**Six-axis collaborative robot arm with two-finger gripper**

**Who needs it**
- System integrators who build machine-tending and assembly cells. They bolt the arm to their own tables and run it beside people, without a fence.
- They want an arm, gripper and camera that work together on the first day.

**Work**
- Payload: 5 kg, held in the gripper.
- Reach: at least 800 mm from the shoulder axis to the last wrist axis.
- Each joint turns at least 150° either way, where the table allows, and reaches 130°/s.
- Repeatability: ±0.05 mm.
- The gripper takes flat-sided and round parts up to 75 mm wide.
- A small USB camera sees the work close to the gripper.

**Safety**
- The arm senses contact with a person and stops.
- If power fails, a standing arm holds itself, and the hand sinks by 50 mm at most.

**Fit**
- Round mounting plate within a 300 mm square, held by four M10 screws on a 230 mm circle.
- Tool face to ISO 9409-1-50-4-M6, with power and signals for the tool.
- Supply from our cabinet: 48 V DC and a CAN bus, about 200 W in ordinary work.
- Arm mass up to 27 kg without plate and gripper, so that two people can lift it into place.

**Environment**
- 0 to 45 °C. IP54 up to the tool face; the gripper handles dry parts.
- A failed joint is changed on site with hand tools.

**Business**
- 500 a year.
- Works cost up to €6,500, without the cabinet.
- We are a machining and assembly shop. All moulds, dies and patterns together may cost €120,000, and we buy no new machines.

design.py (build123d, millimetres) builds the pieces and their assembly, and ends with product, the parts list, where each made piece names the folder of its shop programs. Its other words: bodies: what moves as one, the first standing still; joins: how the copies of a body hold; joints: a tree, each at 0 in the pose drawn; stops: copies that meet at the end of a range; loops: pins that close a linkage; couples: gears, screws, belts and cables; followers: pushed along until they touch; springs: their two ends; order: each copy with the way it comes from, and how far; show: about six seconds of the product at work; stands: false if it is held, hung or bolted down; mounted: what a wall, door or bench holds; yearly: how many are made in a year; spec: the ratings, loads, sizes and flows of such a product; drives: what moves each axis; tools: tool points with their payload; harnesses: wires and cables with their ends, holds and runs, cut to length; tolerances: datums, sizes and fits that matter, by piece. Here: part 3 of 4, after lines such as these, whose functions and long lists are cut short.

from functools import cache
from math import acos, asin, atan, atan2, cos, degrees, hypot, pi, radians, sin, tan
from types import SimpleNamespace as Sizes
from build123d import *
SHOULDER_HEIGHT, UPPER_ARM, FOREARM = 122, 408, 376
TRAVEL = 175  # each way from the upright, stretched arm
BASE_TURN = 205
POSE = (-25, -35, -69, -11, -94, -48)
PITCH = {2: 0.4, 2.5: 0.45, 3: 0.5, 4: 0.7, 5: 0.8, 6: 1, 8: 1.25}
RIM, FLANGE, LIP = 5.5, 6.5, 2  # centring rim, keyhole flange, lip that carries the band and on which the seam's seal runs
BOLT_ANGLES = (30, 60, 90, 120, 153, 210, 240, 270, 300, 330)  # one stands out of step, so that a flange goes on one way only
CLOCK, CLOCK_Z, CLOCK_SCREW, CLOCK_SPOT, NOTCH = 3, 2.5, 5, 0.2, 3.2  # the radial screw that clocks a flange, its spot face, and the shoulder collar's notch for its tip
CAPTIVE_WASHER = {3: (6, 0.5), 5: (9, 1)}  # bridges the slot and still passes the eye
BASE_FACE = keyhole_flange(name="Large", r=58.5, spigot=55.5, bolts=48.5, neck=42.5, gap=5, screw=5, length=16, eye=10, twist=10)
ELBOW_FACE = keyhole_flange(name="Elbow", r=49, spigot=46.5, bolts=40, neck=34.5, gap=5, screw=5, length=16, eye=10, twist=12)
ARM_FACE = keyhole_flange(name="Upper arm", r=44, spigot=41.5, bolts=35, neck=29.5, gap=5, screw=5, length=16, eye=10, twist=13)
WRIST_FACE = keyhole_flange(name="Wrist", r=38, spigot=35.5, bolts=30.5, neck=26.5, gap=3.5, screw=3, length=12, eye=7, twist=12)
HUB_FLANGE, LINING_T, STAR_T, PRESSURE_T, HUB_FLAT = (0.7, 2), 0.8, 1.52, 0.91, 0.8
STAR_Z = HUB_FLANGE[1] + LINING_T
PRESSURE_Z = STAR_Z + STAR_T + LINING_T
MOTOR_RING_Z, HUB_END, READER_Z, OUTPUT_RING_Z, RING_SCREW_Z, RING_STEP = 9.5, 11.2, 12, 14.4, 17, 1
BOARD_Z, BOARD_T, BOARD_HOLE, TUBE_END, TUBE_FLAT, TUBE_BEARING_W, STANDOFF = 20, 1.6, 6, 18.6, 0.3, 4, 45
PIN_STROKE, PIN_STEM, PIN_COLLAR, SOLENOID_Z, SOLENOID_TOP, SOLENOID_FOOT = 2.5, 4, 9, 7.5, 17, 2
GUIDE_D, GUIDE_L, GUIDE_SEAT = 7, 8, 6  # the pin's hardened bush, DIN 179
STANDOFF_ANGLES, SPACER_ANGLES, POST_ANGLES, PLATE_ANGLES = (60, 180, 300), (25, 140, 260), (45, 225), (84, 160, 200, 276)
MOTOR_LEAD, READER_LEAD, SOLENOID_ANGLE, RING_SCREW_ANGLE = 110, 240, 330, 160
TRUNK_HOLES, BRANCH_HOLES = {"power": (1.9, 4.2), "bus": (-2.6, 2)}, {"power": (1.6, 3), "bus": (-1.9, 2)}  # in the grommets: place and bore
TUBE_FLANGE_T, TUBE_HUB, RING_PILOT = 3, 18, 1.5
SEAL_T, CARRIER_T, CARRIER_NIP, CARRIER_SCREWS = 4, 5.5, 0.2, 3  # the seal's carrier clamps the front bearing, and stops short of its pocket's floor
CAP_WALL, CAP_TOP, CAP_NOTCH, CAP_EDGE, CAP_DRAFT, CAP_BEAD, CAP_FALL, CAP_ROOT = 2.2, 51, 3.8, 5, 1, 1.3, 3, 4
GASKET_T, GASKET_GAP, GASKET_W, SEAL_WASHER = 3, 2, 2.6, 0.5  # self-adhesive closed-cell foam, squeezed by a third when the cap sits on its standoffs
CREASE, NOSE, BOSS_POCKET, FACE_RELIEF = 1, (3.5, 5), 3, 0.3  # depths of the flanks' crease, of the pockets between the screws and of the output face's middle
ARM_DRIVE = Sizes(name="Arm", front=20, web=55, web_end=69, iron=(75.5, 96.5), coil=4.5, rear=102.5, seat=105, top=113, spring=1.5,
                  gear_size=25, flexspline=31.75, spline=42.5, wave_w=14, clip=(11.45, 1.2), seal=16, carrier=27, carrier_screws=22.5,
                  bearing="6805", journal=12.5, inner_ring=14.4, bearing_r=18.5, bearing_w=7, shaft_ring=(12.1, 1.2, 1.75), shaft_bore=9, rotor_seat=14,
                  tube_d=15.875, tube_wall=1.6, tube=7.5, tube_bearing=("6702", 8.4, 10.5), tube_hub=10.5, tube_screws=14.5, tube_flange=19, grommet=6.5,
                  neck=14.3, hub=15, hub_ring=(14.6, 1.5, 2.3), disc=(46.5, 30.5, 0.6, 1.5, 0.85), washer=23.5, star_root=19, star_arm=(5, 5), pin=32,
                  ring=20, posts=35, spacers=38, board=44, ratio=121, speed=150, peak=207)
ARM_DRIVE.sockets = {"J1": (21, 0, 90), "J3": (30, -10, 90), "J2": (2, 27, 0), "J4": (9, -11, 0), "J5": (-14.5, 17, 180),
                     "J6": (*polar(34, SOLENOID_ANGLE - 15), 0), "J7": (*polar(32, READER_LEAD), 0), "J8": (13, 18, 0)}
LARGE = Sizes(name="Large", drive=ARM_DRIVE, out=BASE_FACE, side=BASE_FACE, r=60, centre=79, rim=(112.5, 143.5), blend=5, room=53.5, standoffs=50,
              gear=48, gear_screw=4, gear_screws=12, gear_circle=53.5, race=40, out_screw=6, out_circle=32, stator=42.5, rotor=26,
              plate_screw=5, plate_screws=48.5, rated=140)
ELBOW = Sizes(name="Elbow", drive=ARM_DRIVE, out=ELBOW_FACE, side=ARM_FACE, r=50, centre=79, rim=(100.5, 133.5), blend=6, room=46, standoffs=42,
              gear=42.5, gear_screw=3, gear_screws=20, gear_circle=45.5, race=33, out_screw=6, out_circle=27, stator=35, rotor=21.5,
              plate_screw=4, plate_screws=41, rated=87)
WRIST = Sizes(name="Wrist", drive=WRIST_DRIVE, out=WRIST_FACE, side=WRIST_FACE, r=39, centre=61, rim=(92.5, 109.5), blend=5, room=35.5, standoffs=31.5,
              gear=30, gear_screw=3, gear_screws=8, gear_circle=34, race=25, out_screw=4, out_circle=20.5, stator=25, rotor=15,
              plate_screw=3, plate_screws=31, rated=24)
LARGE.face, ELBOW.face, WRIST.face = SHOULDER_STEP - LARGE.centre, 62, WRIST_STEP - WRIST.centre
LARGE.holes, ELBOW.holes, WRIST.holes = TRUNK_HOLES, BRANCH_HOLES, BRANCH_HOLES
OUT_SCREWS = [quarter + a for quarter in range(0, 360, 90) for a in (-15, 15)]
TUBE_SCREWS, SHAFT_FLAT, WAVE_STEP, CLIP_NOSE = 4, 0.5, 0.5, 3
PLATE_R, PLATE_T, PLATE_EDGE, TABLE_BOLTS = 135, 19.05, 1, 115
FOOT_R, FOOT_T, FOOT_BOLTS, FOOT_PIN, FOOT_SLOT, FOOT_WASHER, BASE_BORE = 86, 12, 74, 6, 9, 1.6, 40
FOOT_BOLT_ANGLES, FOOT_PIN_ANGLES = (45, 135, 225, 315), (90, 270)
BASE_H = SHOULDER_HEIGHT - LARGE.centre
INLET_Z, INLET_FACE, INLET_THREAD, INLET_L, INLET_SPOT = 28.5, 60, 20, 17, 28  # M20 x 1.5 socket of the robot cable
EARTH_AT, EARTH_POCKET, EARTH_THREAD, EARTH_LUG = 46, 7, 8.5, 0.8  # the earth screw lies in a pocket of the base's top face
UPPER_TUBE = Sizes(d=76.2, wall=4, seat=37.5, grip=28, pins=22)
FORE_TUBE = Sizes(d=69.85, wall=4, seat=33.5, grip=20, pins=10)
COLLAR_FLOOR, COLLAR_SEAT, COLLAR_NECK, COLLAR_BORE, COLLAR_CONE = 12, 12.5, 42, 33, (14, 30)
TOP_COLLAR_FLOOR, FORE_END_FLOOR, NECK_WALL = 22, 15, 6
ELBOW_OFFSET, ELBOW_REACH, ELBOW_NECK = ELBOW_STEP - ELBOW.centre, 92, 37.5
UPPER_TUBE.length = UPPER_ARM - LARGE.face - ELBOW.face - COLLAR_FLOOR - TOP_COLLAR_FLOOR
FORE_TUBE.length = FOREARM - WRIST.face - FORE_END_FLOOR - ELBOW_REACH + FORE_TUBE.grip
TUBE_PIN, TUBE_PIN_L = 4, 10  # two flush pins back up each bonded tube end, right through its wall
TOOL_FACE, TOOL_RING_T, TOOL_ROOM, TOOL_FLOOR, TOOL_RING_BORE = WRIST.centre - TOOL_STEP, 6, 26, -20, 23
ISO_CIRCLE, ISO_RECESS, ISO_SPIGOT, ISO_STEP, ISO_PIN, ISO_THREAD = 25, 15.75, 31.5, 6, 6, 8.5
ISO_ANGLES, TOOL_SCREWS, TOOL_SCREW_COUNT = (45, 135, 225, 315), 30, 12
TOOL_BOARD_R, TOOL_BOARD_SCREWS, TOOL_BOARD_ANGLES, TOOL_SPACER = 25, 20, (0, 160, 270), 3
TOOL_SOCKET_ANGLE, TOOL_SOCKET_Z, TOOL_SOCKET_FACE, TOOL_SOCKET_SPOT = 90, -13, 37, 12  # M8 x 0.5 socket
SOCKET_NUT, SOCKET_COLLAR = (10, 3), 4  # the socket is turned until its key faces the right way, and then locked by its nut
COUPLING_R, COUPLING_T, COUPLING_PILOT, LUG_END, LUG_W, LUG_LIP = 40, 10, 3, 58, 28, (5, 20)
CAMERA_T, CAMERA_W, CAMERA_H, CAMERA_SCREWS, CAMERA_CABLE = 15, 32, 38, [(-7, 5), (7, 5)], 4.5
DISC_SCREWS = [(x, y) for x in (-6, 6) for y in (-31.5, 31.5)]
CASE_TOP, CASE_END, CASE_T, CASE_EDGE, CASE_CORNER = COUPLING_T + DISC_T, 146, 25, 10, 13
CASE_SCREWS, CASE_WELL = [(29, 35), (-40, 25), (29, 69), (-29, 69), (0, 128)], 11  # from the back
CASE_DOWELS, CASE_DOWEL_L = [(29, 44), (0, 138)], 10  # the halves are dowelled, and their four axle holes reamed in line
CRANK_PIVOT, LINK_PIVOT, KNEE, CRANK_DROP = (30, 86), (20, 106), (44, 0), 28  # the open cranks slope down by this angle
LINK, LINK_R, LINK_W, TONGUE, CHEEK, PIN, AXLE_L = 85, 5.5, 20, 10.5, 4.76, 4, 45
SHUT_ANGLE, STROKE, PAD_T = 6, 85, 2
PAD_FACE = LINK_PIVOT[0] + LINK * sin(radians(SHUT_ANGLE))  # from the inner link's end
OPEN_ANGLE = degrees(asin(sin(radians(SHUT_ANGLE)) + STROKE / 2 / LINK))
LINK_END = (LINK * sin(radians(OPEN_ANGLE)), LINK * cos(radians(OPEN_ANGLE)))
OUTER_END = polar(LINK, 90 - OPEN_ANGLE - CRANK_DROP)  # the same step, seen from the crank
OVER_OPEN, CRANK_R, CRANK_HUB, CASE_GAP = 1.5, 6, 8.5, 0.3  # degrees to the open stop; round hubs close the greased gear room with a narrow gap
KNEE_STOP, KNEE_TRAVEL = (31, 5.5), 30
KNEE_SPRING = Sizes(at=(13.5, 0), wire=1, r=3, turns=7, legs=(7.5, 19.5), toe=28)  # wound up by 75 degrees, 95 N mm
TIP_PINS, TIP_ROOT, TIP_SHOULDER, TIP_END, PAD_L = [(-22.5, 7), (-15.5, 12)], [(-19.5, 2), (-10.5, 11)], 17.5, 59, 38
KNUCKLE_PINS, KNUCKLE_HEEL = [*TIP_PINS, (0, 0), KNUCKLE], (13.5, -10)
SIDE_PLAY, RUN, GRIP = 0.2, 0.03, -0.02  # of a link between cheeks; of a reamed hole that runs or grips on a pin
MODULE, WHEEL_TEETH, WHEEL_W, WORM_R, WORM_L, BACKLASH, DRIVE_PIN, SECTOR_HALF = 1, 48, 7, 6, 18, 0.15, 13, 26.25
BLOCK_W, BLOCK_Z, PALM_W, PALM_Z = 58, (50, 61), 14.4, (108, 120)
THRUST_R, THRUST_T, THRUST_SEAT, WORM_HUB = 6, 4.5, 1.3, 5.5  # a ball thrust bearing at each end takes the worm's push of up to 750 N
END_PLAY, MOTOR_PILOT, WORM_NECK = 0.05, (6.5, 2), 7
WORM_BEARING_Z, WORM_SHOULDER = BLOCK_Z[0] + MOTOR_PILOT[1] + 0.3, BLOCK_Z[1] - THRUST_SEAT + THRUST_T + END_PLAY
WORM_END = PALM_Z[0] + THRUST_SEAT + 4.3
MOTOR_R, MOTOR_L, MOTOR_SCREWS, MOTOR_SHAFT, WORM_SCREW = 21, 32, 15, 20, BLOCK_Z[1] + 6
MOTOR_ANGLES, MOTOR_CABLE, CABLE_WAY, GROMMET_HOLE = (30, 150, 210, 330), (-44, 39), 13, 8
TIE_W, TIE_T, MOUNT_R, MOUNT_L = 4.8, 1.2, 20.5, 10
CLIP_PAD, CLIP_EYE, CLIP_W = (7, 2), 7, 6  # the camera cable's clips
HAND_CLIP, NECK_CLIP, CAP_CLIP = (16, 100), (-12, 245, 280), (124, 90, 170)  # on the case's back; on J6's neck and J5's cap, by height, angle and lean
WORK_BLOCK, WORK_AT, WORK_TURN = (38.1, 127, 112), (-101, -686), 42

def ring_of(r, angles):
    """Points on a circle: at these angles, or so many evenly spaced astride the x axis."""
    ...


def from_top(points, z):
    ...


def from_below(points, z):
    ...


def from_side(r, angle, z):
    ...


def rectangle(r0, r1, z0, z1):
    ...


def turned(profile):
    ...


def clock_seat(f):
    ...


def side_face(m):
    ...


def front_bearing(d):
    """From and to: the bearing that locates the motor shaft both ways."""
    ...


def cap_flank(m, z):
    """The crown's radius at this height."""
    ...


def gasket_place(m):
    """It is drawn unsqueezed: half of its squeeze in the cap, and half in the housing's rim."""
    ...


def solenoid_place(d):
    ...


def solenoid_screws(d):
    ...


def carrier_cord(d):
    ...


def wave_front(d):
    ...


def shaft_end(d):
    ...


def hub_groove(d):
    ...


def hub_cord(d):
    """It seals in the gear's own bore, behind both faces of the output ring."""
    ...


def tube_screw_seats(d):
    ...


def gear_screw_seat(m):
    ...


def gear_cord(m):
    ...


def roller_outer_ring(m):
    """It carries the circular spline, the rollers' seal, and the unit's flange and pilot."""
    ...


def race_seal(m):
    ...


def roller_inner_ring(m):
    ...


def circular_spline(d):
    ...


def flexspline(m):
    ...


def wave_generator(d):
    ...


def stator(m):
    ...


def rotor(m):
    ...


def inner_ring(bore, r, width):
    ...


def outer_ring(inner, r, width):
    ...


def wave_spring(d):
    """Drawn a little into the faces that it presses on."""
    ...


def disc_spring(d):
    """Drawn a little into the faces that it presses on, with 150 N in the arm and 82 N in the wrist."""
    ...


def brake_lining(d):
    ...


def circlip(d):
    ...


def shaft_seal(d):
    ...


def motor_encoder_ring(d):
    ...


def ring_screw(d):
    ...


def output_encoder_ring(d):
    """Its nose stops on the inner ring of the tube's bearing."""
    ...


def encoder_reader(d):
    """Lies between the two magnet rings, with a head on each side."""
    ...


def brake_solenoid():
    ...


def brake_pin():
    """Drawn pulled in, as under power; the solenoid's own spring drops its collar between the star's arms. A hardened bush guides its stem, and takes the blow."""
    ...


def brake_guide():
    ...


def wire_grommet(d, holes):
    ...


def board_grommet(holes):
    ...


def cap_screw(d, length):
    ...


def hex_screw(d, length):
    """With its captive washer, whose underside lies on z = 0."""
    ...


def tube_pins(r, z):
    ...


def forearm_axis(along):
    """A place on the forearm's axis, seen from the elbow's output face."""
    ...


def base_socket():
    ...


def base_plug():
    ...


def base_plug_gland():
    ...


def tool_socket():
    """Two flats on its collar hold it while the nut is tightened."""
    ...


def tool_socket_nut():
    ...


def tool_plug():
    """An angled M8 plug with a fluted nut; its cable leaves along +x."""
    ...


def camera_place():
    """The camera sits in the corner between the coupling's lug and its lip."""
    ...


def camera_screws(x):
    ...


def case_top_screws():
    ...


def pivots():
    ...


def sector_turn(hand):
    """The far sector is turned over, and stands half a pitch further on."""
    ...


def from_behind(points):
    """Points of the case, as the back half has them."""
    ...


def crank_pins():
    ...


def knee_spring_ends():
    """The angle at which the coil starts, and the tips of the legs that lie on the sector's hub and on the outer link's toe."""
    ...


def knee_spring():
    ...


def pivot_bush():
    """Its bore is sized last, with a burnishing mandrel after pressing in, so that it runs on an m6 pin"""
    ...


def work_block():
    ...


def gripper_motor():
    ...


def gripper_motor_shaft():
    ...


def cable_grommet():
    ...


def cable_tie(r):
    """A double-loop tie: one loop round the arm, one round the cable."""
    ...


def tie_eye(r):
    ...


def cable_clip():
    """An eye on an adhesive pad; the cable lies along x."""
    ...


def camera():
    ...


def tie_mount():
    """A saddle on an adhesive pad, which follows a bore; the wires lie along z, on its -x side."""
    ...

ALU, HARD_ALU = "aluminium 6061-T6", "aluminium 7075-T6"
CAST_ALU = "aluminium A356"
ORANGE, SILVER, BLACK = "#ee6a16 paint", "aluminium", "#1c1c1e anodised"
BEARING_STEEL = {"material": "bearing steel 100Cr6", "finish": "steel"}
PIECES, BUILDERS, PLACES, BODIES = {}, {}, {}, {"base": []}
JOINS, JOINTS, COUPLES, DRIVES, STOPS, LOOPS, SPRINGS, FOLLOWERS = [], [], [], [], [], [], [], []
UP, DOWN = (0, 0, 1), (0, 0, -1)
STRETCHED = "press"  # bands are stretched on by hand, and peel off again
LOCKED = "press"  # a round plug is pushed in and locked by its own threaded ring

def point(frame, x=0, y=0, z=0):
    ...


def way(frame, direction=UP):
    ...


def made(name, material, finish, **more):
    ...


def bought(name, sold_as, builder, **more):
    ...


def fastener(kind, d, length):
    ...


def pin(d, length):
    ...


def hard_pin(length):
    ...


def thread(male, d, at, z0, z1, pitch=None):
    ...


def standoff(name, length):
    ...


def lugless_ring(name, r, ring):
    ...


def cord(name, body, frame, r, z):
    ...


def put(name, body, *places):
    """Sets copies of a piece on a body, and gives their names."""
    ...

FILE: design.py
def screws(kind, d, length, body, frame, places):
    return put(fastener(kind, d, length), body, *(frame * p for p in places))


def ball_bearing(name, sold_as, bore, inner, outer, width, inside, outside, place, **more):
    return (put(bought(f"{name} inner ring", sold_as, lambda: inner_ring(bore, inner, width), **more), inside, place)
            + put(bought(f"{name} outer ring", sold_as, lambda: outer_ring(inner, outer, width), **more), outside, place))


def join(copies, others, how):
    JOINS.extend([a, b, how] for a in copies for b in others)


def step(copies, frame=None, direction=UP, travel=25):
    return {"put": copies, "from": way(frame, direction), "travel": travel} if frame is not None else {"put": copies}


def hinge(name, on, moves, frame, **more):
    JOINTS.append({"name": name, "type": "hinge", "on": on, "moves": moves, "at": point(frame), "axis": way(frame), **more})


def copies_of(name):
    piece = BUILDERS[name]()
    return [place * piece for place in PLACES[name]]


# ---------------------------------------------------------------- Where the modules stand: output frames and housing frames
FLIP = Rot(180, 0, 0)
FOOT = Pos(0, 0, PLATE_T) * Rot(0, 0, BASE_TURN)
OUT_1 = FOOT * Pos(0, 0, BASE_H)
CASE_1 = OUT_1 * Rot(0, 0, POSE[0])
OUT_2 = CASE_1 * side_face(LARGE)
CASE_2 = OUT_2 * Rot(0, 0, POSE[1])
UPPER_ROOT = CASE_2 * side_face(LARGE)
UPPER_TIP = UPPER_ROOT * Pos(0, 0, UPPER_ARM - LARGE.face - ELBOW.face) * FLIP
CASE_3 = UPPER_TIP * side_face(ELBOW).inverse()
OUT_3 = CASE_3 * Rot(0, 0, POSE[2])
FORE_ROOT = OUT_3 * forearm_axis(ELBOW_REACH - FORE_TUBE.grip)
FORE_TIP = OUT_3 * forearm_axis(FOREARM - WRIST.face) * FLIP
CASE_4 = FORE_TIP * side_face(WRIST).inverse()
OUT_4 = CASE_4 * Rot(0, 0, POSE[3])
CASE_5 = OUT_4 * side_face(WRIST).inverse()
OUT_5 = CASE_5 * Rot(0, 0, POSE[4])
CASE_6 = OUT_5 * side_face(WRIST).inverse()
OUT_6 = CASE_6 * Rot(0, 0, POSE[5])
HAND = OUT_6 * Pos(0, 0, TOOL_FACE) * Rot(0, 180, 0)
EYE = HAND * camera_place()
INLET = FOOT * from_side(INLET_FACE, 180, INLET_Z)
EARTH = FOOT * Pos(EARTH_AT, 0, BASE_H - EARTH_POCKET + 0.5)
TOOL_INLET = OUT_6 * from_side(TOOL_SOCKET_FACE, TOOL_SOCKET_ANGLE, TOOL_SOCKET_Z)

# The gear sets have their catalogue sizes; their maker builds each into a crossed roller bearing whose flange is made to order
# Grams of the gear unit's parts, the motor, and its parts' grams
CATALOGUE = {"Large": ((520, 560, 270, 70, 250), "48 V 600 W, 85 x 21, 1.8 N m", (560, 210)),
             "Elbow": ((470, 360, 270, 70, 250), "48 V 400 W, 70 x 21, 1.2 N m", (380, 130)),
             "Wrist": ((180, 150, 90, 30, 70), "48 V 150 W, 50 x 20, 0.5 N m", (160, 55))}

def joint_module(n, m, case, out, fixed, driven, leads):
    """One module: `fixed` carries its housing and `driven` its output; `leads` if the housing is on the base's side."""
    d, size, axis, spin = m.drive, m.name, f"J{n}", f"J{n} rotor"
    gear_grams, motor_size, motor_grams = CATALOGUE[size]
    gear_name = f"strain wave reducer size {d.gear_size}, ratio {d.ratio}, hollow, in a sealed crossed roller bearing with an h5 pilot and a {2 * m.out.cover:g} mm flange to order"
    gear_name += ", for a tilting moment of at least 280 N m" * (d is ARM_DRIVE)  # the top of the brakes' slip range
    motor_name = f"frameless brushless motor {motor_size}"
    encoder_name = f"dual magnetic ring encoder {2 * d.ring} mm, incremental and 20 bit absolute"
    brake_name = "brake solenoid with a cone pole, 80 ohms, 48 V pull for 0.1 s, 7 V hold, with its pin on a spring of 1 N"
    above = lambda z: case * Pos(0, 0, d.top + z)

    shell = put(made(f"{size} housing", CAST_ALU, ORANGE), fixed, case)
    coils = put(bought(f"{size} motor stator", motor_name, lambda: stator(m), finish="copper", grams=motor_grams[0]), fixed, case)
    magnets = put(bought(f"{size} motor rotor", motor_name, lambda: rotor(m), finish="blackened steel", grams=motor_grams[1]), spin, case)
    shaft = put(made(f"{d.name} motor shaft", "steel C45", "blackened steel"), spin, case)
    front, rear = (ball_bearing(f"{d.name} motor bearing", f"BEARING {d.bearing}", d.journal, d.inner_ring, d.bearing_r, d.bearing_w, spin, fixed,
                                case * Pos(0, 0, z)) for z in (front_bearing(d)[0], d.rear))
    shaft_ring = put(lugless_ring(f"{d.name} shaft snap ring", d.journal, d.shaft_ring), spin, case * Pos(0, 0, front_bearing(d)[0] - d.shaft_ring[1]))
    carrier = put(made(f"{d.name} seal carrier", ALU, SILVER), fixed, case)
    carrier_o_ring = cord(f"{d.name} carrier O-ring", fixed, case, *carrier_cord(d))
    # Thread lock also seals these screws
    carrier_screws = screws("Countersunk", 3, 12, fixed, case, from_below(ring_of(d.carrier_screws, CARRIER_SCREWS), d.web))
    spring = put(bought(f"{d.name} wave spring", f"wave spring washer for a {2 * d.bearing_r:g} mm bearing, 2.3 high when free", lambda: wave_spring(d),
                        material="spring steel", flexible=True), fixed, case * Pos(0, 0, d.rear + d.bearing_w))
    seal = put(bought(f"{d.name} shaft seal", f"rotary lip seal {2 * d.journal:g} x {2 * d.seal:g} x {SEAL_T}", lambda: shaft_seal(d), material="rubber NBR",
                      finish="black rubber", grams=3),
               fixed, case * Pos(0, 0, d.web))
    plate = put(made(f"{size} rear plate", ALU, SILVER), fixed, case)
    plate_screws = screws("Cap", m.plate_screw, {3: 12, 4: 16, 5: 16}[m.plate_screw], fixed, case, from_top(ring_of(m.plate_screws, PLATE_ANGLES), d.top))

    face = m.out.top - RING_PILOT
    tapped = [thread(False, m.out_screw, p, face, face + 2 * m.out_screw) for p in ring_of(m.out_circle, OUT_SCREWS)]
    outer = put(bought(f"{size} crossed roller bearing outer ring", gear_name, lambda: roller_outer_ring(m), grams=gear_grams[0], **BEARING_STEEL), fixed, case)
    inner = put(bought(f"{size} crossed roller bearing inner ring", gear_name, lambda: roller_inner_ring(m), grams=gear_grams[1], threads=tapped, **BEARING_STEEL),
                driven, out)
    roller_seal = put(bought(f"{size} crossed roller bearing lip seal", gear_name, lambda: race_seal(m), material="rubber NBR", finish="black rubber", grams=3), fixed, case)
    gear_o_ring = cord(f"{size} gear O-ring", fixed, case, *gear_cord(m))
    spline = put(bought(f"{size} circular spline", gear_name, lambda: circular_spline(d), grams=gear_grams[2], **BEARING_STEEL), fixed, case)
    cup = put(bought(f"{size} flexspline", gear_name, lambda: flexspline(m), grams=gear_grams[3], **BEARING_STEEL), driven, out)
    wave = put(bought(f"{size} wave generator", gear_name, lambda: wave_generator(d), grams=gear_grams[4], **BEARING_STEEL), spin, case)
    clip = put(bought(f"{d.name} circlip", f"circlip DIN 471 {2 * (d.journal - WAVE_STEP):g} x {d.clip[1]}", lambda: circlip(d), material="spring steel",
                      finish="blackened steel", flexible=True), spin, case * Pos(0, 0, wave_front(d)))
    gear_screws = screws("Cap", m.gear_screw, {3: 8, 4: 10}[m.gear_screw], fixed, case, from_below(ring_of(m.gear_circle, m.gear_screws), gear_screw_seat(m)))
    ring = put(made(f"{size} output ring", HARD_ALU, BLACK), driven, out)
    ring_screws = screws("Cap", m.out_screw, {4: 10, 6: 12}[m.out_screw], driven, out, from_below(ring_of(m.out_circle, OUT_SCREWS), m.out_screw + 0.5))
    band = put(made(f"{m.out.name} band", "silicone", "#c9cbcd plastic"), driven, out)
    cover = put(made(f"{size} cover ring", ALU, SILVER), fixed, case)
    wiper = put(made(f"{size} seam seal", "rubber NBR", "black rubber"), fixed, case)

    hub = put(made(f"{d.name} brake hub", "steel C45", "blackened steel"), spin, case)
    star = put(made(f"{d.name} brake star", "stainless spring steel 301", "stainless steel"), f"{axis} brake star", above(STAR_Z))
    linings = put(bought(f"{d.name} brake lining", f"dry friction washer {2 * d.star_root:g} x {2 * d.hub + 0.5:g} x {LINING_T}, friction 0.35 to 0.45",
                         lambda: brake_lining(d), finish="#5a4632 plastic", grams=round(d.star_root / 15, 1)),
                  spin, above(STAR_Z - LINING_T), above(STAR_Z + STAR_T))
    washer = put(made(f"{d.name} brake pressure washer", "stainless spring steel 301", "stainless steel"), spin, above(PRESSURE_Z))
    disc = put(bought(f"{d.name} brake disc spring", "ball bearing disc spring {} x {} x {}, {} high when free".format(*d.disc), lambda: disc_spring(d),
                      material="spring steel", flexible=True), spin, above(PRESSURE_Z + PRESSURE_T))
    hub_ring = put(lugless_ring(f"{d.name} hub snap ring", d.hub, d.hub_ring), spin, case * Pos(0, 0, hub_groove(d)[0]))
    solenoid = put(bought("Brake solenoid", brake_name, brake_solenoid, finish="zinc steel", grams=12), fixed, case * solenoid_place(d))
    plunger = put(bought("Brake pin", brake_name, brake_pin, finish="steel", grams=3), f"{axis} brake pin", case * solenoid_place(d))
    guide = put(bought("Brake pin guide", f"hardened drill bush DIN 179 A {PIN_STEM} x {GUIDE_L}", brake_guide, **BEARING_STEEL), fixed,
                case * solenoid_place(d) * Pos(0, 0, -GUIDE_SEAT))
    foot_screws = screws("Cap", 2.5, 6, fixed, case, from_top(solenoid_screws(d), d.top + SOLENOID_FOOT))

    flange = put(made(f"{d.name} tube flange", ALU, SILVER), driven, out)
    hub_o_ring = cord(f"{d.name} tube flange O-ring", driven, out, *hub_cord(d))
    flat = case * Rot(0, 0, RING_SCREW_ANGLE)  # the tube's flat and the ring's screw are turned to the rim's low side, where a straight key reaches them
    ring_at = flat * Pos(0, 0, d.top + OUTPUT_RING_Z)
    tube = put(made(f"{d.name} wire tube", "stainless steel 304", "stainless steel"), driven, flat)
    tube_screws = screws("Countersunk", 3, 8, driven, out, tube_screw_seats(d))
    number, *rings = d.tube_bearing
    steady = ball_bearing(f"{d.name} tube bearing", f"thin ball bearing {number} 2RS, {2 * d.tube:g} x {2 * rings[1]:g} x {TUBE_BEARING_W}", d.tube, *rings,
                          TUBE_BEARING_W, driven, spin, case * Pos(0, 0, shaft_end(d)), **BEARING_STEEL)
    names = ("Trunk wire grommet", "Trunk board grommet") if m.holes is TRUNK_HOLES else (f"{d.name} wire grommet", "Board grommet")
    bores = "bores {} and {}".format(*(bore for _, bore in m.holes.values()))
    grommet = put(bought(names[0], f"slit two-hole grommet {2 * d.grommet:g} mm, {bores}", lambda: wire_grommet(d, m.holes), material="silicone",
                         finish="white plastic", grams=1), driven, out * Pos(0, 0, FACE_RELIEF))
    anchor = put(bought(names[1], f"slit two-hole grommet {2 * BOARD_HOLE} mm, {bores}, for a {BOARD_T} mm panel", lambda: board_grommet(m.holes), material="silicone",
                        finish="white plastic", grams=1), fixed, above(BOARD_Z))
    fast = put(bought(f"{d.name} motor encoder ring", encoder_name + ", motor ring", lambda: motor_encoder_ring(d), finish="blackened steel", grams=d.ring // 2),
               spin, above(MOTOR_RING_Z))
    slow = put(bought(f"{d.name} output encoder ring", encoder_name + ", output ring", lambda: output_encoder_ring(d), finish="blackened steel", grams=d.ring - 5,
                      threads=[{"male": False, "d": 2, "pitch": PITCH[2], "from": point(ring_screw(d)), "to": point(ring_screw(d), z=TUBE_FLAT - 3)}]),
               driven, ring_at)
    slow_screw = screws("Set", 2, 3, driven, ring_at, [ring_screw(d)])
    reader = put(bought(f"{d.name} encoder reader", encoder_name + ", reader", lambda: encoder_reader(d), finish="green plastic", grams=5), fixed, above(READER_Z))
    posts, spacers, standoffs = (put(standoff(name, length), fixed, *(case * p for p in from_top(ring_of(r, angles), d.top))) for name, length, r, angles in (
        ("Reader post", READER_Z, d.posts, POST_ANGLES), ("Board spacer", BOARD_Z, d.spacers, SPACER_ANGLES), ("Cap standoff", STANDOFF, m.standoffs,
                                                                                                               STANDOFF_ANGLES)))
    reader_screws = screws("Button", 3, 6, fixed, above(READER_Z), from_top(ring_of(d.posts, POST_ANGLES), BOARD_T))
    board = put(made(f"{d.name} drive board", "FR4", "green"), fixed, above(BOARD_Z))
    board_screws = screws("Button", 3, 6, fixed, above(BOARD_Z), from_top(ring_of(d.spacers, SPACER_ANGLES), BOARD_T))
    gasket = put(made(f"{size} cap gasket", "foam", "black rubber"), fixed, case * gasket_place(m))
    lid = put(made(f"{size} cap", "PC-ABS", "#141416 plastic"), fixed, case)
    notches = [above(CAP_TOP - CAP_NOTCH) * p for p in from_top(ring_of(m.standoffs, STANDOFF_ANGLES), 0)]
    lid_washers = put(bought("Cover sealing washer", "nylon sealing washer 3.2 x 6 x 0.5", lambda: turned(rectangle(1.6, 3, 0, SEAL_WASHER)), material="PA6",
                             finish="black plastic"), fixed, *notches)
    # A nylon patch locks these screws, as liquid thread lock would crack the cap
    lid_screws = put(bought("Cover screw M3x8", "ISO4762 M3x8", lambda: cap_screw(3, 8), finish="blackened steel"), fixed,
                     *(p * Pos(0, 0, SEAL_WASHER) for p in notches))

    # The rear bearing's outer ring has no join: it hangs on its balls and slides in the plate, so that the wave spring can preload both bearings
    for a, b in ((coils, shell), (magnets, shaft), (tube, flange), (steady[:1], tube), (fast, hub), (cover, outer), (wiper, cover), (gasket, lid)):
        join(a, b, "glue")
    for a, b in ((front[:1] + rear[:1] + wave + hub, shaft), (front[1:], shell), (seal, carrier), (steady[1:], hub), (guide, plate), (grommet, flange),
                 (anchor, board)):
        join(a, b, "press")
    join(band, ring, STRETCHED)
    hinge(axis, *((fixed, driven) if leads else (driven, fixed)), case * Pos(0, 0, d.front), range=[-TRAVEL - POSE[n - 1], TRAVEL - POSE[n - 1]])
    hinge(spin, fixed, spin, case * Pos(0, 0, d.web_end))
    hinge(f"{axis} clutch", spin, f"{axis} brake star", above(STAR_Z + STAR_T / 2), holds_by=linings[1:] + star)
    JOINTS.append({"name": f"{axis} brake", "type": "slide", "on": fixed, "moves": f"{axis} brake pin", "at": point(case * solenoid_place(d), z=SOLENOID_Z + 2),
                   "axis": way(case, DOWN), "range": [0, PIN_STROKE], "holds_by": solenoid + plunger})
    STOPS.extend({"joint": f"{axis} brake", "at": at, "between": plunger + solenoid} for at in (0, PIN_STROKE))
    COUPLES.append({"follows": spin, "drive": axis, "ratio": -d.ratio if leads else d.ratio, "between": wave + cup, "unit": True})
    DRIVES.append({"joint": axis, "by": coils + magnets, "rated": m.rated, "peak": d.peak, "speed": d.speed, "brake": True})

    # The gear is greased before it closes, and the band is rolled back until the keyhole screws under it are tight
    steps = [step(shell), step(coils, case, UP, 80), step(front, case, DOWN, 55),
             {"group": f"{axis} shaft", "steps": [step(shaft), step(magnets, case, UP, 60)]}, step([f"@{axis} shaft"], case, UP, 110), step(shaft_ring, case, DOWN, 50),
             {"group": f"{axis} seal", "steps": [step(carrier), step(seal, case, DOWN), step(carrier_o_ring, case)]}, step([f"@{axis} seal"], case, DOWN, 50),
             step(carrier_screws, case, DOWN, 55), step(rear, case, UP, 50), step(spring, case, UP, 45),
             {"group": f"{axis} plate", "steps": [step(plate), step(guide, case)]}, step([f"@{axis} plate"], case, UP, 50), step(plate_screws, case, UP, 50),
             {"group": f"{axis} brake wheel", "steps": [step(hub), *(step(layer, case) for layer in (steady, linings[:1], star, linings[1:], washer, disc, hub_ring, fast))]},
             step([f"@{axis} brake wheel"], case, UP, 45), step(solenoid + plunger, case, UP, 40), step(foot_screws, case, UP, 40),
             step(wave, case, DOWN, 45), step(clip, case, DOWN, 45),
             {"group": f"{axis} gear", "steps": [step(outer + inner + roller_seal + spline + cup), step(gear_o_ring, case, UP, 35)]},
             step([f"@{axis} gear"], case, DOWN, 45), step(gear_screws, case, DOWN), step(ring, case, DOWN), step(ring_screws, case, DOWN),
             {"group": f"{axis} cover", "steps": [step(cover), step(wiper, case, DOWN)]}, step([f"@{axis} cover"], case, DOWN),
             {"group": f"{axis} tube", "steps": [step(flange), step(hub_o_ring, case), step(tube, case)]}, step([f"@{axis} tube"], case, DOWN, 145),
             step(tube_screws, case, DOWN),
             step(posts, case, UP, 40), step(reader, case, UP, 30), step(reader_screws, case, UP, 30), step(slow, case), step(slow_screw, flat, (1, 0, 0), 8),
             step(spacers + standoffs, case, UP, 40), step(board, case, UP, 40), step(board_screws, case, UP, 40),
             step(grommet, case, DOWN), step(anchor, case), step(band, case, DOWN)]
    closing = [{"group": f"{axis} cap", "steps": [step(lid), step(gasket, case, DOWN)]}, step([f"@{axis} cap"], case, UP, 60),
               step(lid_washers, case), step(lid_screws, case)]
    return Sizes(m=m, case=case, out=out, steps=steps, closing=closing,
                 shell=shell[0], lid=lid[0], board=board[0], grommet=grommet[0], anchor=anchor[0], stator=coils[0], solenoid=solenoid[0], reader=reader[0])


def keyhole_screws(f, body, frame):
    """They are started in the face first, and tightened through the gap with a thin spanner once the flange hangs on them."""
    d, length = f.screw, f.length
    name = bought(f"Hexagon screw M{d}x{length} with washer, thread lock", f"hexagon screw M{d}x{length} 8.8 with captive small washer, ISO 10644",
                  lambda: hex_screw(d, length), material="bolt steel 23MnB4", finish="blackened steel",
                  threads=[thread(True, d, (0, 0), 0, CAPTIVE_WASHER[d][1] - length)])
    return step(put(name, body, *(frame * Rot(0, 0, a) * Pos(f.bolts, 0, FLANGE) * Rot(0, 0, 30) for a in BOLT_ANGLES)), frame)


def clock_screw(f, body, frame):
    return step(screws("Button", CLOCK, CLOCK_SCREW, body, frame, [clock_seat(f)]), frame, (1, 0, 0), 12)


def hang(group, f, frame, side):
    """A group goes on over the keyhole screws and is turned home; side is 1 if it brings the flange, -1 if the screws."""
    return {**step(["@" + group], frame, (0, 0, side), 20), "turn": {"at": point(frame), "axis": way(frame), "angle": -side * f.twist}}


def bond_tube(tube, t, end, body, floor, r):
    join(tube, end, "glue")
    steps = []
    for place in tube_pins(r - TUBE_PIN_L, t.pins):
        pins = put(pin(TUBE_PIN, TUBE_PIN_L), body, floor * place)
        join(pins, end, "press")
        steps.append(step(pins, floor * place, UP, 12))
    return steps


J1 = joint_module(1, LARGE, CASE_1, OUT_1, "shoulder", "base", False)
J2 = joint_module(2, LARGE, CASE_2, OUT_2, "upper arm", "shoulder", False)
J3 = joint_module(3, ELBOW, CASE_3, OUT_3, "upper arm", "forearm", True)
J4 = joint_module(4, WRIST, CASE_4, OUT_4, "forearm", "wrist 1", True)
J5 = joint_module(5, WRIST, CASE_5, OUT_5, "wrist 1", "wrist 2", True)
J6 = joint_module(6, WRIST, CASE_6, OUT_6, "wrist 2", "tool", True)


def lay_out_base():
    plate = put(made("Base plate", "mild steel S235", "#45423f paint"), "base", Rot(0, 0, BASE_TURN))
    base = put(made("Base", ALU, SILVER), "base", FOOT)
    pins = put(pin(FOOT_PIN, 20), "base", *(FOOT * p for p in from_top(ring_of(FOOT_BOLTS, FOOT_PIN_ANGLES), -12)))
    socket = put(bought("Base socket", "round M23 power socket with an M20 panel thread, 6 poles, 28 A", base_socket, finish="nickel", grams=40,
                        threads=[thread(True, INLET_THREAD, (0, 0), 0, -INLET_L, 1.5)]), "base", INLET)
    plug = put(bought("Robot cable plug", "round M23 power plug, 6 poles, 28 A", base_plug, finish="#b3202a plastic", grams=45), "base", INLET)
    gland = put(bought("Robot cable gland", "round M23 power plug, 6 poles, 28 A", base_plug_gland, finish="nickel", grams=20), "base", INLET)
    seats = from_top(ring_of(FOOT_BOLTS, FOOT_BOLT_ANGLES), FOOT_T)
    bolt_washers = put(bought("Washer M8", "ISO7089 M8", lambda: turned(rectangle(4.2, 8, 0, FOOT_WASHER)), finish="zinc steel"), "base", *(FOOT * p for p in seats))
    bolts = screws("Cap", 8, 30, "base", FOOT * Pos(0, 0, FOOT_WASHER), seats)
    washer = put(bought("Earth washer", "serrated lock washer DIN 6798 A 4.3", lambda: turned(rectangle(2.15, 4, 0, 0.5)), material="spring steel",
                        finish="zinc steel"), "base", EARTH * Pos(0, 0, -0.5))
    earth = put(bought("Earth screw", "ISO4762 M4x8", lambda: cap_screw(4, 8), finish="zinc steel"), "base", EARTH * Pos(0, 0, EARTH_LUG))
    join(pins, plate, "press")
    join(plug, socket, LOCKED)
    return [step(plate), step(pins, FOOT), step(base, FOOT), step(bolt_washers, FOOT), step(bolts, FOOT, UP, 70), step(socket, INLET, UP, 50),
            step(plug + gland, INLET, UP, 30), step(washer, FOOT), step(earth, FOOT), keyhole_screws(BASE_FACE, "base", OUT_1)]


MOUNTS = {"root": UPPER_ROOT * Pos(COLLAR_BORE, 0, COLLAR_FLOOR / 2), "tip": UPPER_TIP * Pos(ARM_FACE.neck - NECK_WALL, 0, MOUNT_L),
          "end": FORE_TIP * Pos(WRIST_FACE.neck - NECK_WALL, 0, FORE_END_FLOOR / 2)}


def stick_mount(where, body, collar):
    mount = put(bought("Tie mount", "adhesive cable tie mount 10 x 6", tie_mount, material="PA6", finish="white plastic"), body, MOUNTS[where])
    join(mount, collar, "glue")
    return step(mount, MOUNTS[where], DOWN)


def lay_out_arm():
    root = put(made("Shoulder collar", ALU, SILVER), "upper arm", UPPER_ROOT)
    upper = put(made("Upper arm tube", "aluminium 6063-T6", SILVER), "upper arm", UPPER_ROOT * Pos(0, 0, COLLAR_FLOOR))
    tip = put(made("Elbow collar", HARD_ALU, SILVER), "upper arm", UPPER_TIP)
    upper_band = put(made("Upper arm band", "silicone", "#c9cbcd plastic"), "upper arm", UPPER_TIP)
    elbow = put(made("Elbow", CAST_ALU, SILVER), "forearm", OUT_3)
    fore = put(made("Forearm tube", "aluminium 6063-T6", SILVER), "forearm", FORE_ROOT)
    end = put(made("Forearm end", HARD_ALU, SILVER), "forearm", FORE_TIP)
    fore_band = put("Wrist band", "forearm", FORE_TIP)
    join(upper_band, tip, STRETCHED)
    join(fore_band, end, STRETCHED)
    upper_link = [step(upper), step(root, UPPER_ROOT, DOWN, 35), step(tip, UPPER_TIP, DOWN, 35),
                  *bond_tube(upper, UPPER_TUBE, root, "upper arm", UPPER_ROOT * Pos(0, 0, COLLAR_FLOOR), COLLAR_NECK),
                  *bond_tube(upper, UPPER_TUBE, tip, "upper arm", UPPER_TIP * Pos(0, 0, TOP_COLLAR_FLOOR), ARM_FACE.r), step(upper_band, UPPER_TIP, DOWN),
                  stick_mount("root", "upper arm", root), stick_mount("tip", "upper arm", tip)]
    fore_link = [step(fore), step(elbow, FORE_ROOT, DOWN, 30), step(end, FORE_TIP, DOWN, 30), *bond_tube(fore, FORE_TUBE, elbow, "forearm", FORE_ROOT, ELBOW_NECK),
                 *bond_tube(fore, FORE_TUBE, end, "forearm", FORE_TIP * Pos(0, 0, FORE_END_FLOOR), WRIST_FACE.r), step(fore_band, FORE_TIP, DOWN),
                 stick_mount("end", "forearm", end), keyhole_screws(ELBOW_FACE, "forearm", OUT_3)]
    collar_screws = screws("Cap", 5, 20, "upper arm", UPPER_ROOT, from_top(ring_of(BASE_FACE.bolts, BOLT_ANGLES), COLLAR_SEAT))
    return [{"group": "J1", "steps": [*J1.steps, keyhole_screws(BASE_FACE, "shoulder", OUT_2)]}, hang("J1", BASE_FACE, OUT_1, 1),
            clock_screw(BASE_FACE, "base", OUT_1),
            {"group": "J2", "steps": J2.steps}, hang("J2", BASE_FACE, OUT_2, 1), clock_screw(BASE_FACE, "shoulder", OUT_2),
            {"group": "upper link", "steps": upper_link}, step(["@upper link"], UPPER_ROOT), step(collar_screws, UPPER_ROOT, UP, 40),
            clock_screw(BASE_FACE, "upper arm", UPPER_ROOT),
            {"group": "J3", "steps": [*J3.steps, keyhole_screws(ARM_FACE, "upper arm", UPPER_TIP)]}, hang("J3", ARM_FACE, UPPER_TIP, -1),
            clock_screw(ARM_FACE, "upper arm", UPPER_TIP),
            {"group": "forearm link", "steps": fore_link}, hang("forearm link", ELBOW_FACE, OUT_3, -1), clock_screw(ELBOW_FACE, "forearm", OUT_3),
            *(s for name, joint, body, frame in (("J4", J4, "forearm", FORE_TIP), ("J5", J5, "wrist 1", OUT_4), ("J6", J6, "wrist 2", OUT_5))
              for s in ({"group": name, "steps": [*joint.steps, keyhole_screws(WRIST_FACE, body, frame)]}, hang(name, WRIST_FACE, frame, -1),
                        clock_screw(WRIST_FACE, body, frame)))]


def lay_out_tool_flange():
    body = put(made("Tool flange", ALU, SILVER), "tool", OUT_6)
    ring = put(made("Tool flange ring", ALU, SILVER), "tool", OUT_6)
    points = ring_of(TOOL_BOARD_SCREWS, TOOL_BOARD_ANGLES)
    spacers = put(bought("Tool board spacer", "round spacer 2.7 x 5 x 3", lambda: turned(rectangle(1.35, 2.5, 0, TOOL_SPACER)), material="brass C360",
                         finish="nickel", grams=0.4),
                  "tool", *(OUT_6 * p for p in from_top(points, TOOL_FLOOR)))
    board = put(made("Tool board", "FR4", "green"), "tool", OUT_6 * Pos(0, 0, TOOL_FLOOR + TOOL_SPACER))
    board_screws = screws("Cap", 2.5, 10, "tool", OUT_6, from_top(points, TOOL_FLOOR + TOOL_SPACER + BOARD_T))
    # Thread sealant keeps water out of the socket's thread
    socket = put(bought("Tool socket", "positionable M8 panel socket, 8 poles, with leads", tool_socket, finish="nickel", grams=5,
                        threads=[thread(True, 8, (0, 0), SOCKET_COLLAR, -7, 0.5)]), "tool", TOOL_INLET)
    nut = put(bought("Tool socket lock nut", "thin lock nut M8 x 0.5, 10 across flats", tool_socket_nut, material="brass C360", finish="nickel", grams=1,
                     threads=[thread(False, 8, (0, 0), SOCKET_NUT[1], 0, 0.5)]), "tool", TOOL_INLET)
    ring_screws = screws("Countersunk", 3, 12, "tool", OUT_6, from_top(ring_of(TOOL_SCREWS, TOOL_SCREW_COUNT), 0))
    steps = [step(body), step(spacers, OUT_6), step(board, OUT_6), step(board_screws, OUT_6),
             {"group": "tool socket", "steps": [step(socket), step(nut, TOOL_INLET, DOWN)]}, step(["@tool socket"], TOOL_INLET),
             step(ring, OUT_6), step(ring_screws, OUT_6), keyhole_screws(WRIST_FACE, "tool", OUT_6)]
    return [{"group": "tool flange", "steps": steps}, hang("tool flange", WRIST_FACE, OUT_6, -1), clock_screw(WRIST_FACE, "tool", OUT_6)]


def bushed(copy, body, places):
    """A link with a lined bush pressed in at each of these mouths; the bushes of one eye are then burnished to size in line."""
    name = bought("Pivot bush", "PTFE-lined steel bush 4 x 5.5 x 4", pivot_bush, material="mild steel S235", finish="zinc steel")
    bushes = put(name, body, *places)
    join(bushes, [copy], "press")
    return {"group": f"bushed {copy}", "steps": [step([copy]), *(step([bush], place, UP, 10) for bush, place in zip(bushes, places))]}


def lay_out_finger(side, hand):
    """One finger, built as a linkage of its own; its plane has x outward and y along the tool's axis."""
    plane = HAND * Rot(0, 0, 90 - 90 * hand) * Rot(90, 0, 0)
    crank_at, link_at = plane * Pos(*CRANK_PIVOT) * Rot(0, 0, CRANK_DROP), plane * Pos(*LINK_PIVOT)
    tip_at = link_at * Pos(*LINK_END)
    crank, knee, link, tip = (f"{side} {body}" for body in ("crank", "knee", "link", "finger"))
    cheeks = [Pos(0, 0, -TONGUE / 2 - CHEEK), Pos(0, 0, TONGUE / 2)]
    mesh = Rot(0, 0, sector_turn(hand)) * (Location() if hand > 0 else FLIP)
    sector = put(made("Gripper worm sector", "phosphor bronze", "bronze"), crank, plane * Pos(*CRANK_PIVOT) * mesh)
    cranks = put(made("Finger crank", ALU, BLACK), crank, *(crank_at * p for p in cheeks))
    outer = put(made("Finger outer link", ALU, BLACK), knee, crank_at)
    coil_at, (_, *legs) = crank_at * Pos(*KNEE_SPRING.at), knee_spring_ends()
    spring = put(bought("Knee spring", "torsion spring, wire 1, 7 outside, 7 turns", knee_spring, material="spring steel", flexible=True), crank, coil_at)
    crank_dowels = put(hard_pin(LINK_W), crank, *(crank_at * p for p in from_top(crank_pins(), -LINK_W / 2)))
    inner = put(made("Finger inner link", ALU, BLACK), link, link_at * Rot(0, 0, 90 - OPEN_ANGLE))
    knuckles = put(made("Finger knuckle", ALU, BLACK), tip, *(tip_at * p for p in cheeks))
    blade = put(made("Fingertip", ALU, SILVER), tip, tip_at)
    pad = put(made("Finger pad", "rubber NBR", "#8a8a8a rubber"), tip, tip_at * Pos(-PAD_FACE, TIP_END - 1 - PAD_L / 2) * Rot(0, 90, 0))
    tip_dowels = put(hard_pin(LINK_W), tip, *(tip_at * p for p in from_top(KNUCKLE_PINS, -LINK_W / 2)))
    both = lambda at, z: [at * Pos(0, 0, z), at * FLIP * Pos(0, 0, z)]
    near, far = (bushed(copy, crank, [place]) for copy, place in zip(cranks, both(crank_at, TONGUE / 2 + CHEEK)[::-1]))
    outer_group = bushed(outer[0], knee, [p for end in (KNEE, OUTER_END) for p in both(crank_at * Pos(*end), TONGUE / 2 - SIDE_PLAY)])
    inner_group = bushed(inner[0], link, both(link_at, LINK_W / 2 + SIDE_PLAY) + both(tip_at, TONGUE / 2 - SIDE_PLAY))
    join(crank_dowels, cranks, "press")
    join(crank_dowels[:1], sector, "press")
    join(tip_dowels, knuckles, "press")
    join(tip_dowels[:2], blade, "press")
    join(pad, blade, "glue")
    name = "grip" if hand > 0 else crank
    hinge(name, "tool", crank, crank_at, range=[-OVER_OPEN, round(OPEN_ANGLE - SHUT_ANGLE, 1)])
    hinge(knee, crank, knee, crank_at * Pos(*KNEE), range=[-KNEE_TRAVEL, 0], after={"grip": 20})
    hinge(link, "tool", link, link_at)
    hinge(tip, knee, tip, crank_at * Pos(*OUTER_END))
    STOPS.append({"joint": name, "at": -OVER_OPEN, "between": [*sector, "Gripper case back-1"]})
    STOPS.extend({"joint": knee, "at": at, "between": outer + cranks[:1]} for at in (0, -KNEE_TRAVEL))
    FOLLOWERS.append({"joint": knee, "between": outer + cranks[:1], "toward": 1})
    SPRINGS.append({"copy": spring[0], "from": [crank, point(coil_at, *legs[0])], "to": [knee, point(coil_at, *legs[1])]})
    LOOPS.append({"between": [tip, link], "at": point(tip_at), "axis": way(plane)})
    laid = lambda group: step(["@" + group["group"]], plane)
    steps = [near, far, outer_group, inner_group, step(["@" + near["group"]]), step(crank_dowels, plane), step(sector, plane), laid(outer_group),
             step(spring, plane),
             {"group": f"{side} tip", "steps": [step(knuckles[:1]), step(tip_dowels, plane), step(blade, plane), step(pad, plane, (-1, 0, 0))]},
             step([f"@{side} tip"], plane, DOWN), laid(inner_group), step(knuckles[1:], plane), laid(far)]
    return [{"group": tip, "steps": steps}, step(["@" + tip], plane, (1, 0, 0), 20)]


def thrust_bearing(seat, play=0):
    name = "ball thrust bearing F6-12M, 6 x 12 x 4.5"
    shaft_washer = bought("Worm thrust bearing shaft washer", name, lambda: turned(rectangle(3, THRUST_R - 0.1, -THRUST_T, -1.42)), **BEARING_STEEL)
    seat_washer = bought("Worm thrust bearing seat washer", name, lambda: turned(rectangle(3.1, THRUST_R, -1.4, 0)), **BEARING_STEEL)
    return put(shaft_washer, "worm", seat * Pos(0, 0, -play)) + put(seat_washer, "tool", seat)

def lay_out_gripper():
    front_at, back_at, across = HAND * Rot(90, 0, 0), HAND * Rot(0, 0, 180) * Rot(90, 0, 0), (0, -1, 0)
    motor_at, motor_name = HAND * Pos(0, 0, BLOCK_Z[0]), "flat servo gear motor 42 x 32, 24 V 20 W, 8:1, 0.7 N m, with encoder and RS-485 driver board"
    coupling = put(made("Gripper coupling", ALU, SILVER), "tool", HAND)
    dowel_pin = put(pin(ISO_PIN, 12), "tool", HAND * Pos(ISO_CIRCLE, 0, -5))
    coupling_screws = screws("Cap", 6, 10, "tool", HAND, from_top(ring_of(ISO_CIRCLE, ISO_ANGLES), COUPLING_T - 6.5))
    eye = put(bought("Wrist camera", "USB camera 5 V with lens", camera, finish="black plastic", grams=40,
                     threads=[{"male": False, "d": 3, "pitch": PITCH[3], "from": point(p), "to": point(p, z=-7)} for p in camera_screws(0)]),
              "tool", EYE)
    eye_screws = screws("Button", 3, 10, "tool", EYE, camera_screws(LUG_LIP[0]))
    disc = put(made("Gripper base", ALU, BLACK), "tool", HAND * Pos(0, 0, COUPLING_T))
    disc_screws = screws("Cap", 4, 10, "tool", HAND, from_top(DISC_SCREWS, CASE_TOP - 4))
    top_screws = screws("Cap", 4, 10, "tool", HAND, from_below(case_top_screws(), COUPLING_T + 4.5))
    back = put(made("Gripper case back", ALU, BLACK), "tool", back_at)
    front = put(made("Gripper case front", ALU, BLACK), "tool", front_at)
    case_screws = screws("Cap", 3, 20, "tool", back_at, from_top(from_behind(CASE_SCREWS), CASE_T - CASE_WELL))
    axles = put(hard_pin(AXLE_L), "tool", *(back_at * p for p in from_top(pivots(), -AXLE_L / 2)))
    dowels = put(pin(PIN, CASE_DOWEL_L), "tool", *(back_at * p for p in from_top(from_behind(CASE_DOWELS), -CASE_DOWEL_L / 2)))
    block = put(made("Gripper motor block", ALU, SILVER), "tool", HAND)
    palm = put(made("Gripper palm", ALU, BLACK), "tool", HAND)
    worm = put(made("Gripper worm", "steel C45", "steel"), "worm", HAND)
    upper = ball_bearing("Worm bearing", "BEARING 686", 3, 4.1, 6.5, 5, "worm", "tool", HAND * Pos(0, 0, WORM_BEARING_Z))
    lower = ball_bearing("Worm end bearing", "BEARING 684", 2, 2.8, 4.5, 4, "worm", "tool", HAND * Pos(0, 0, WORM_END - 4))
    closing = thrust_bearing(HAND * Pos(0, 0, PALM_Z[0] + THRUST_SEAT))
    opening = thrust_bearing(HAND * Pos(0, 0, BLOCK_Z[1] - THRUST_SEAT) * FLIP, END_PLAY)
    motor = put(bought("Gripper motor", motor_name, gripper_motor, finish="steel", grams=130,
                       threads=[thread(False, 3, p, 0, -6) for p in ring_of(MOTOR_SCREWS, MOTOR_ANGLES)]), "tool", motor_at)
    spindle = put(bought("Gripper motor shaft", motor_name, gripper_motor_shaft, finish="steel", grams=3), "worm", motor_at)
    motor_screws = screws("Cap", 3, 16, "tool", HAND, from_top(ring_of(MOTOR_SCREWS, MOTOR_ANGLES), BLOCK_Z[1]))
    grub = screws("Set", 3, 4, "worm", HAND, [from_side(WORM_HUB, 90, WORM_SCREW)])
    grommet = put(bought("Gripper grommet", "cable grommet 8 x 4", cable_grommet, material="rubber NBR", finish="black rubber", grams=1), "tool",
                  back_at * Pos(*from_behind([MOTOR_CABLE])[0], CASE_T))
    plug = put(bought("Gripper plug", "M8 angled plug, 8 poles", tool_plug, finish="black plastic", grams=10), "tool", TOOL_INLET)
    for a, b in ((dowel_pin, coupling), (dowels + axles + grommet, back), (upper[:1] + opening[:1] + closing[:1] + lower[:1], worm)):
        join(a, b, "press")
    join(plug, ["Tool socket-1"], LOCKED)
    fingers = lay_out_finger("near", 1) + lay_out_finger("far", -1)
    hinge("worm", "tool", "worm", HAND * Pos(0, 0, CRANK_PIVOT[1]))
    COUPLES.extend([{"follows": "worm", "drive": "grip", "ratio": WHEEL_TEETH, "between": [*worm, "Gripper worm sector-1"]},
                    {"follows": "far crank", "drive": "worm", "ratio": 1 / WHEEL_TEETH, "between": ["Gripper worm sector-2", *worm]}])
    DRIVES.append({"joint": "grip", "by": motor + spindle, "rated": 12, "peak": 18, "speed": 35})
    drive = [step(block), {"group": "worm", "steps": [step(worm), step(opening, HAND, DOWN), step(closing, HAND), step(lower, HAND)]}, step(["@worm"], HAND),
             step(upper, HAND, DOWN), step(motor + spindle, HAND, DOWN), step(motor_screws, HAND), step(grub, HAND, (0, 1, 0)), step(palm, HAND)]
    # Worm drive and fingers are meshed, greased and laid into the back half together
    steps = [step(back), step(dowels, back_at, DOWN), step(grommet, back_at), {"group": "gear train", "steps": drive + fingers}, step(["@gear train"], HAND, across, 50),
             step(front, front_at), step(case_screws, back_at, UP, 35), step(axles, front_at, UP, 55), step(disc, HAND, DOWN), step(top_screws, HAND, DOWN)]
    return [{"group": "coupling", "steps": [step(coupling), step(dowel_pin, HAND, DOWN), step(eye, HAND), step(eye_screws, HAND, (1, 0, 0))]},
            step(["@coupling"], HAND), step(coupling_screws, HAND), {"group": "gripper", "steps": steps}, step(["@gripper"], HAND, UP, 10), step(disc_screws, HAND),
            step(plug, TOOL_INLET)]


def tie_on(body, copy, r, frame, z, angle):
    place = frame * Pos(0, 0, z) * Rot(0, 0, angle)
    ties = put(bought(f"Cable tie for {2 * r:.0f} mm", "double-loop cable tie 4.8 x 370", lambda: cable_tie(r), material="PA6", finish="black plastic",
                      flexible=True), body, place)
    join(ties, [copy], "tie")
    return {"by": ties[0], "at": point(place, tie_eye(r)), "along": way(place)}


TIES = {"front": tie_on("forearm", "Forearm tube-1", FORE_TUBE.d / 2, FORE_ROOT, 130, 100),
        "rear": tie_on("forearm", "Forearm tube-1", FORE_TUBE.d / 2, FORE_ROOT, 55, 95),
        "upper": tie_on("upper arm", "Elbow collar-1", ARM_FACE.r, UPPER_TIP, 39, 90)}


def stick_clip(body, copy, place):
    clips = put(bought("Cable clip", f"cable clip for {CAMERA_CABLE} mm, on an acrylic foam pad", cable_clip, material="PA6", finish="black plastic"), body, place)
    join(clips, [copy], "glue")
    CLIP_STEPS.append(step(clips, place, UP, 5))
    return {"by": clips[0], "at": point(place, z=CLIP_EYE), "along": way(place, (1, 0, 0))}


def on_neck(z, angle, lean):
    """A place on the neck that a wrist joint turns; its x leans from the joint's axis round the neck."""
    return from_side(WRIST_FACE.r, angle, z) * Rot(0, 0, 180 - lean)


def on_cap(z, angle, lean):
    """The same on the drafted flank of a wrist's cap."""
    return from_side(cap_flank(WRIST, z), angle, z) * Rot(0, -CAP_DRAFT, 180 - lean)


# The camera's cable is held on each link of the wrist, so that each of its loops crosses one joint only, clear of the other two
CLIP_STEPS = []
CLIPS = {"hand": stick_clip("tool", "Gripper case back-1", HAND * Pos(HAND_CLIP[0], CASE_T, HAND_CLIP[1]) * Rot(-90, 0, 0)),
         "wrist 2": stick_clip("wrist 2", J6.shell, OUT_5 * on_neck(*NECK_CLIP)),
         "wrist 1": stick_clip("wrist 1", J5.lid, CASE_5 * on_cap(*CAP_CLIP))}
ORDER = [*lay_out_base(), *lay_out_arm(), *lay_out_tool_flange(), *(s for joint in (J1, J2, J3, J4, J5, J6) for s in joint.closing), *lay_out_gripper(),
         {"put": [tie["by"] for tie in TIES.values()], "in_place": "tied"}, *CLIP_STEPS,
         step(put(bought("Work block", "metal workpiece", work_block, material=ALU, finish=SILVER, prop=True), "work",
                  Pos(*WORK_AT) * Rot(0, 0, WORK_TURN)), Rot(0, 0, WORK_TURN), (0, -1, 0), 150)]
JOINTS.append({"name": "work", "type": "turn-slide", "on": "base", "moves": "work", "at": [0, 0, 0], "axis": UP, "range": {"slide": [0, 200], "turn": [0, 90]},
               "loose": True, "after": {"J2": 45}})


# ---------------------------------------------------------------- Wiring
# 48 V comes from the control cabinet through the 28 A base socket: 4.2 A in a usual cycle, 14.3 A while shoulder and elbow lift the payload at full speed,
#   18.3 A with both at their rated torque. The cabinet's supply gives 20 A, and 24 A for a second, behind a 20 A fuse.
#   The trunk to the elbow is AWG14 on 24 A terminals, as are the arm's motor phases (AWG16; 8.3 A rated, 12.3 A at peak torque).
#   The wrist's three drives and the tool take 7.5 A at most, in AWG18 with 10 A plugs, behind the 8 A fuse on the elbow's board;
#   the last pair, to the tool board, is AWG20, and ends in that board's own 1 A fuse.
#   A chopper in the cabinet takes what the motors give back. A stop slows the arm; then two contactors open the rail, and their back contacts
#   put 3.3 ohms across it, which holds it under 25 V even while the arm sinks at full speed
#   Under 36 V each board's converter shuts down by itself, and with it gate drivers and brake switch: the pins drop without any software.
# The robot cable is a hybrid: 48 V and earth beside a twisted CAN pair, whose screen ends on the earth screw. Both pairs part at inline plugs in the base.
# The CAN pair runs beside the 48 V pair, and ends in 120 ohms on the tool board.
# Each module gets its two pairs on the bench; slit grommets grip them in the output face and in the drive board, and they twist only between these.
# Each drive board makes 12 V (0.3 A, gate drivers) and 3.3 V (0.15 A, controller, encoders). Its bridge feeds the motor from J5, and J7 reads both encoder rings.
#   Shunts give the phase currents; the controller sums their heat, and stops the arm before a winding overheats.
#   A low-side switch pulls the brake solenoid on J6 with 48 V (0.6 A) for 0.1 s, and holds it with pulses of 15% of the time (80 mA, 0.5 W).
#   If the controller hangs, its watchdog resets it, and the gate's pull-down lets the pin drop.
# The tool board makes 24 V (0.8 A) for the M8 socket, which also carries RS-485, an input, an output and two analogue lines.
#   The gripper plugs in there; its driver keeps to 0.8 A, so it closes fast while free and slowly at full force,
#   and keeps its closing torque on while it carries, to follow up a part that settles.
TRUNK_AMPS, BRANCH_AMPS = 20, 8
MODULE_LEADS = {"Arm": (55, 50), "Wrist": (70, 45)}  # free lengths of the motor's leads, and of those of brake and encoders
WRIST_LENGTHS = {"Wrist 1": (38, 114, 105), "Wrist 2": (38, 114, 105), "Tool": (38, 114, 66)}
PAIR_LENGTHS = {"power": {"Inlet": (50,), "Base": (62, 135, 72), "Shoulder": (62, 135, 97), "Upper arm": (127, 280, 118), "Forearm": (48, 135, 362, 117), **WRIST_LENGTHS},
                "bus": {"Inlet": (50,), "Base": (38, 135, 75), "Shoulder": (38, 135, 113), "Upper arm": (143, 280, 133), "Forearm": (38, 135, 362, 115), **WRIST_LENGTHS}}
HARNESSES = []
# Contacts 1 to 8 of the M8 socket, with their standard colours (IEC 61076-2-104)
TOOL_LINES = dict(RS_A="white", RS_B="brown", DI="green", DO="yellow", TOOL_24V="grey", AI0="pink", AI1="blue", GND="red")
ENCODER_LINES = {"+3V3": "red", "GND": "black", "ENC_A": "white", "ENC_B": "green", "ENC_Z": "yellow", "ENC_MISO": "blue", "ENC_SCK": "orange", "ENC_CS": "grey"}
POWER = Sizes(name="power", lines={"+48V": "red", "GND": "black"}, side="J1", tube="J2", wrist="J8", inline="XT60", lane=1)
BUS = Sizes(name="bus", lines={"CANH": "blue", "CANL": "white"}, side="J3", tube="J4", wrist="J4", inline="JST SM 2", lane=-1)


def harness(name, lengths, after, first, last, route, holds=None, cover=None, **conductors):
    """route: the points and holds from the first end to the last; lengths: free, between ends and holds."""
    lengths = iter(lengths)
    via = ["a", next(lengths), *(item for stop in route for item in ([stop, next(lengths)] if isinstance(stop, str) else [stop])), "b"]
    HARNESSES.append({"name": name, "after": after, "ends": {"a": first, "b": last}, "holds": holds or {}, "runs": [{"via": via, "cover": cover} if cover else via],
                      **conductors})


def wires(lines, size, amps):
    return [[net, f"a.{k + 1}", f"b.{k + 1}", f"{size} {colour}", amps] for k, (net, colour) in enumerate(lines.items())]


def leads(copy, frame, at, out, **more):
    return {"on": copy, "by": "lead", "at": point(frame, *at), "out": way(frame, out), "row": way(frame, (0, 1, 0)), **more}


def arch(joint, ref, x, y):
    """From a socket of the drive board over to a way down at x, y; plugs stand upright, and the arm's terminals take their wires from the side."""
    d = joint.m.drive
    (sx, sy, _), board = d.sockets[ref], d.top + BOARD_Z + BOARD_T
    if d is ARM_DRIVE and ref == "J2":  # the trunk passes beside the grommet, and loops back into it from above
        return [point(joint.case, x + dx, y + dy, board + z) for dx, dy, z in ((-5, -6, 7), (-4, -14, 13), (-2, -7, 20), (0, 0, 13))]
    if d is ARM_DRIVE and ref in ("J1", "J5"):
        share = 5 / hypot(sx - x, sy - y)
        return [point(joint.case, x + share * (sx - x), y + share * (sy - y), board + 4)]
    plug = board + (8 if ref in ("J6", "J7") else 16.5 if ref in ("J1", "J2", "J8") else 10)
    return [point(joint.case, (sx + x) / 2, (sy + y) / 2, plug + 6.5), point(joint.case, x, y, plug - 3)]
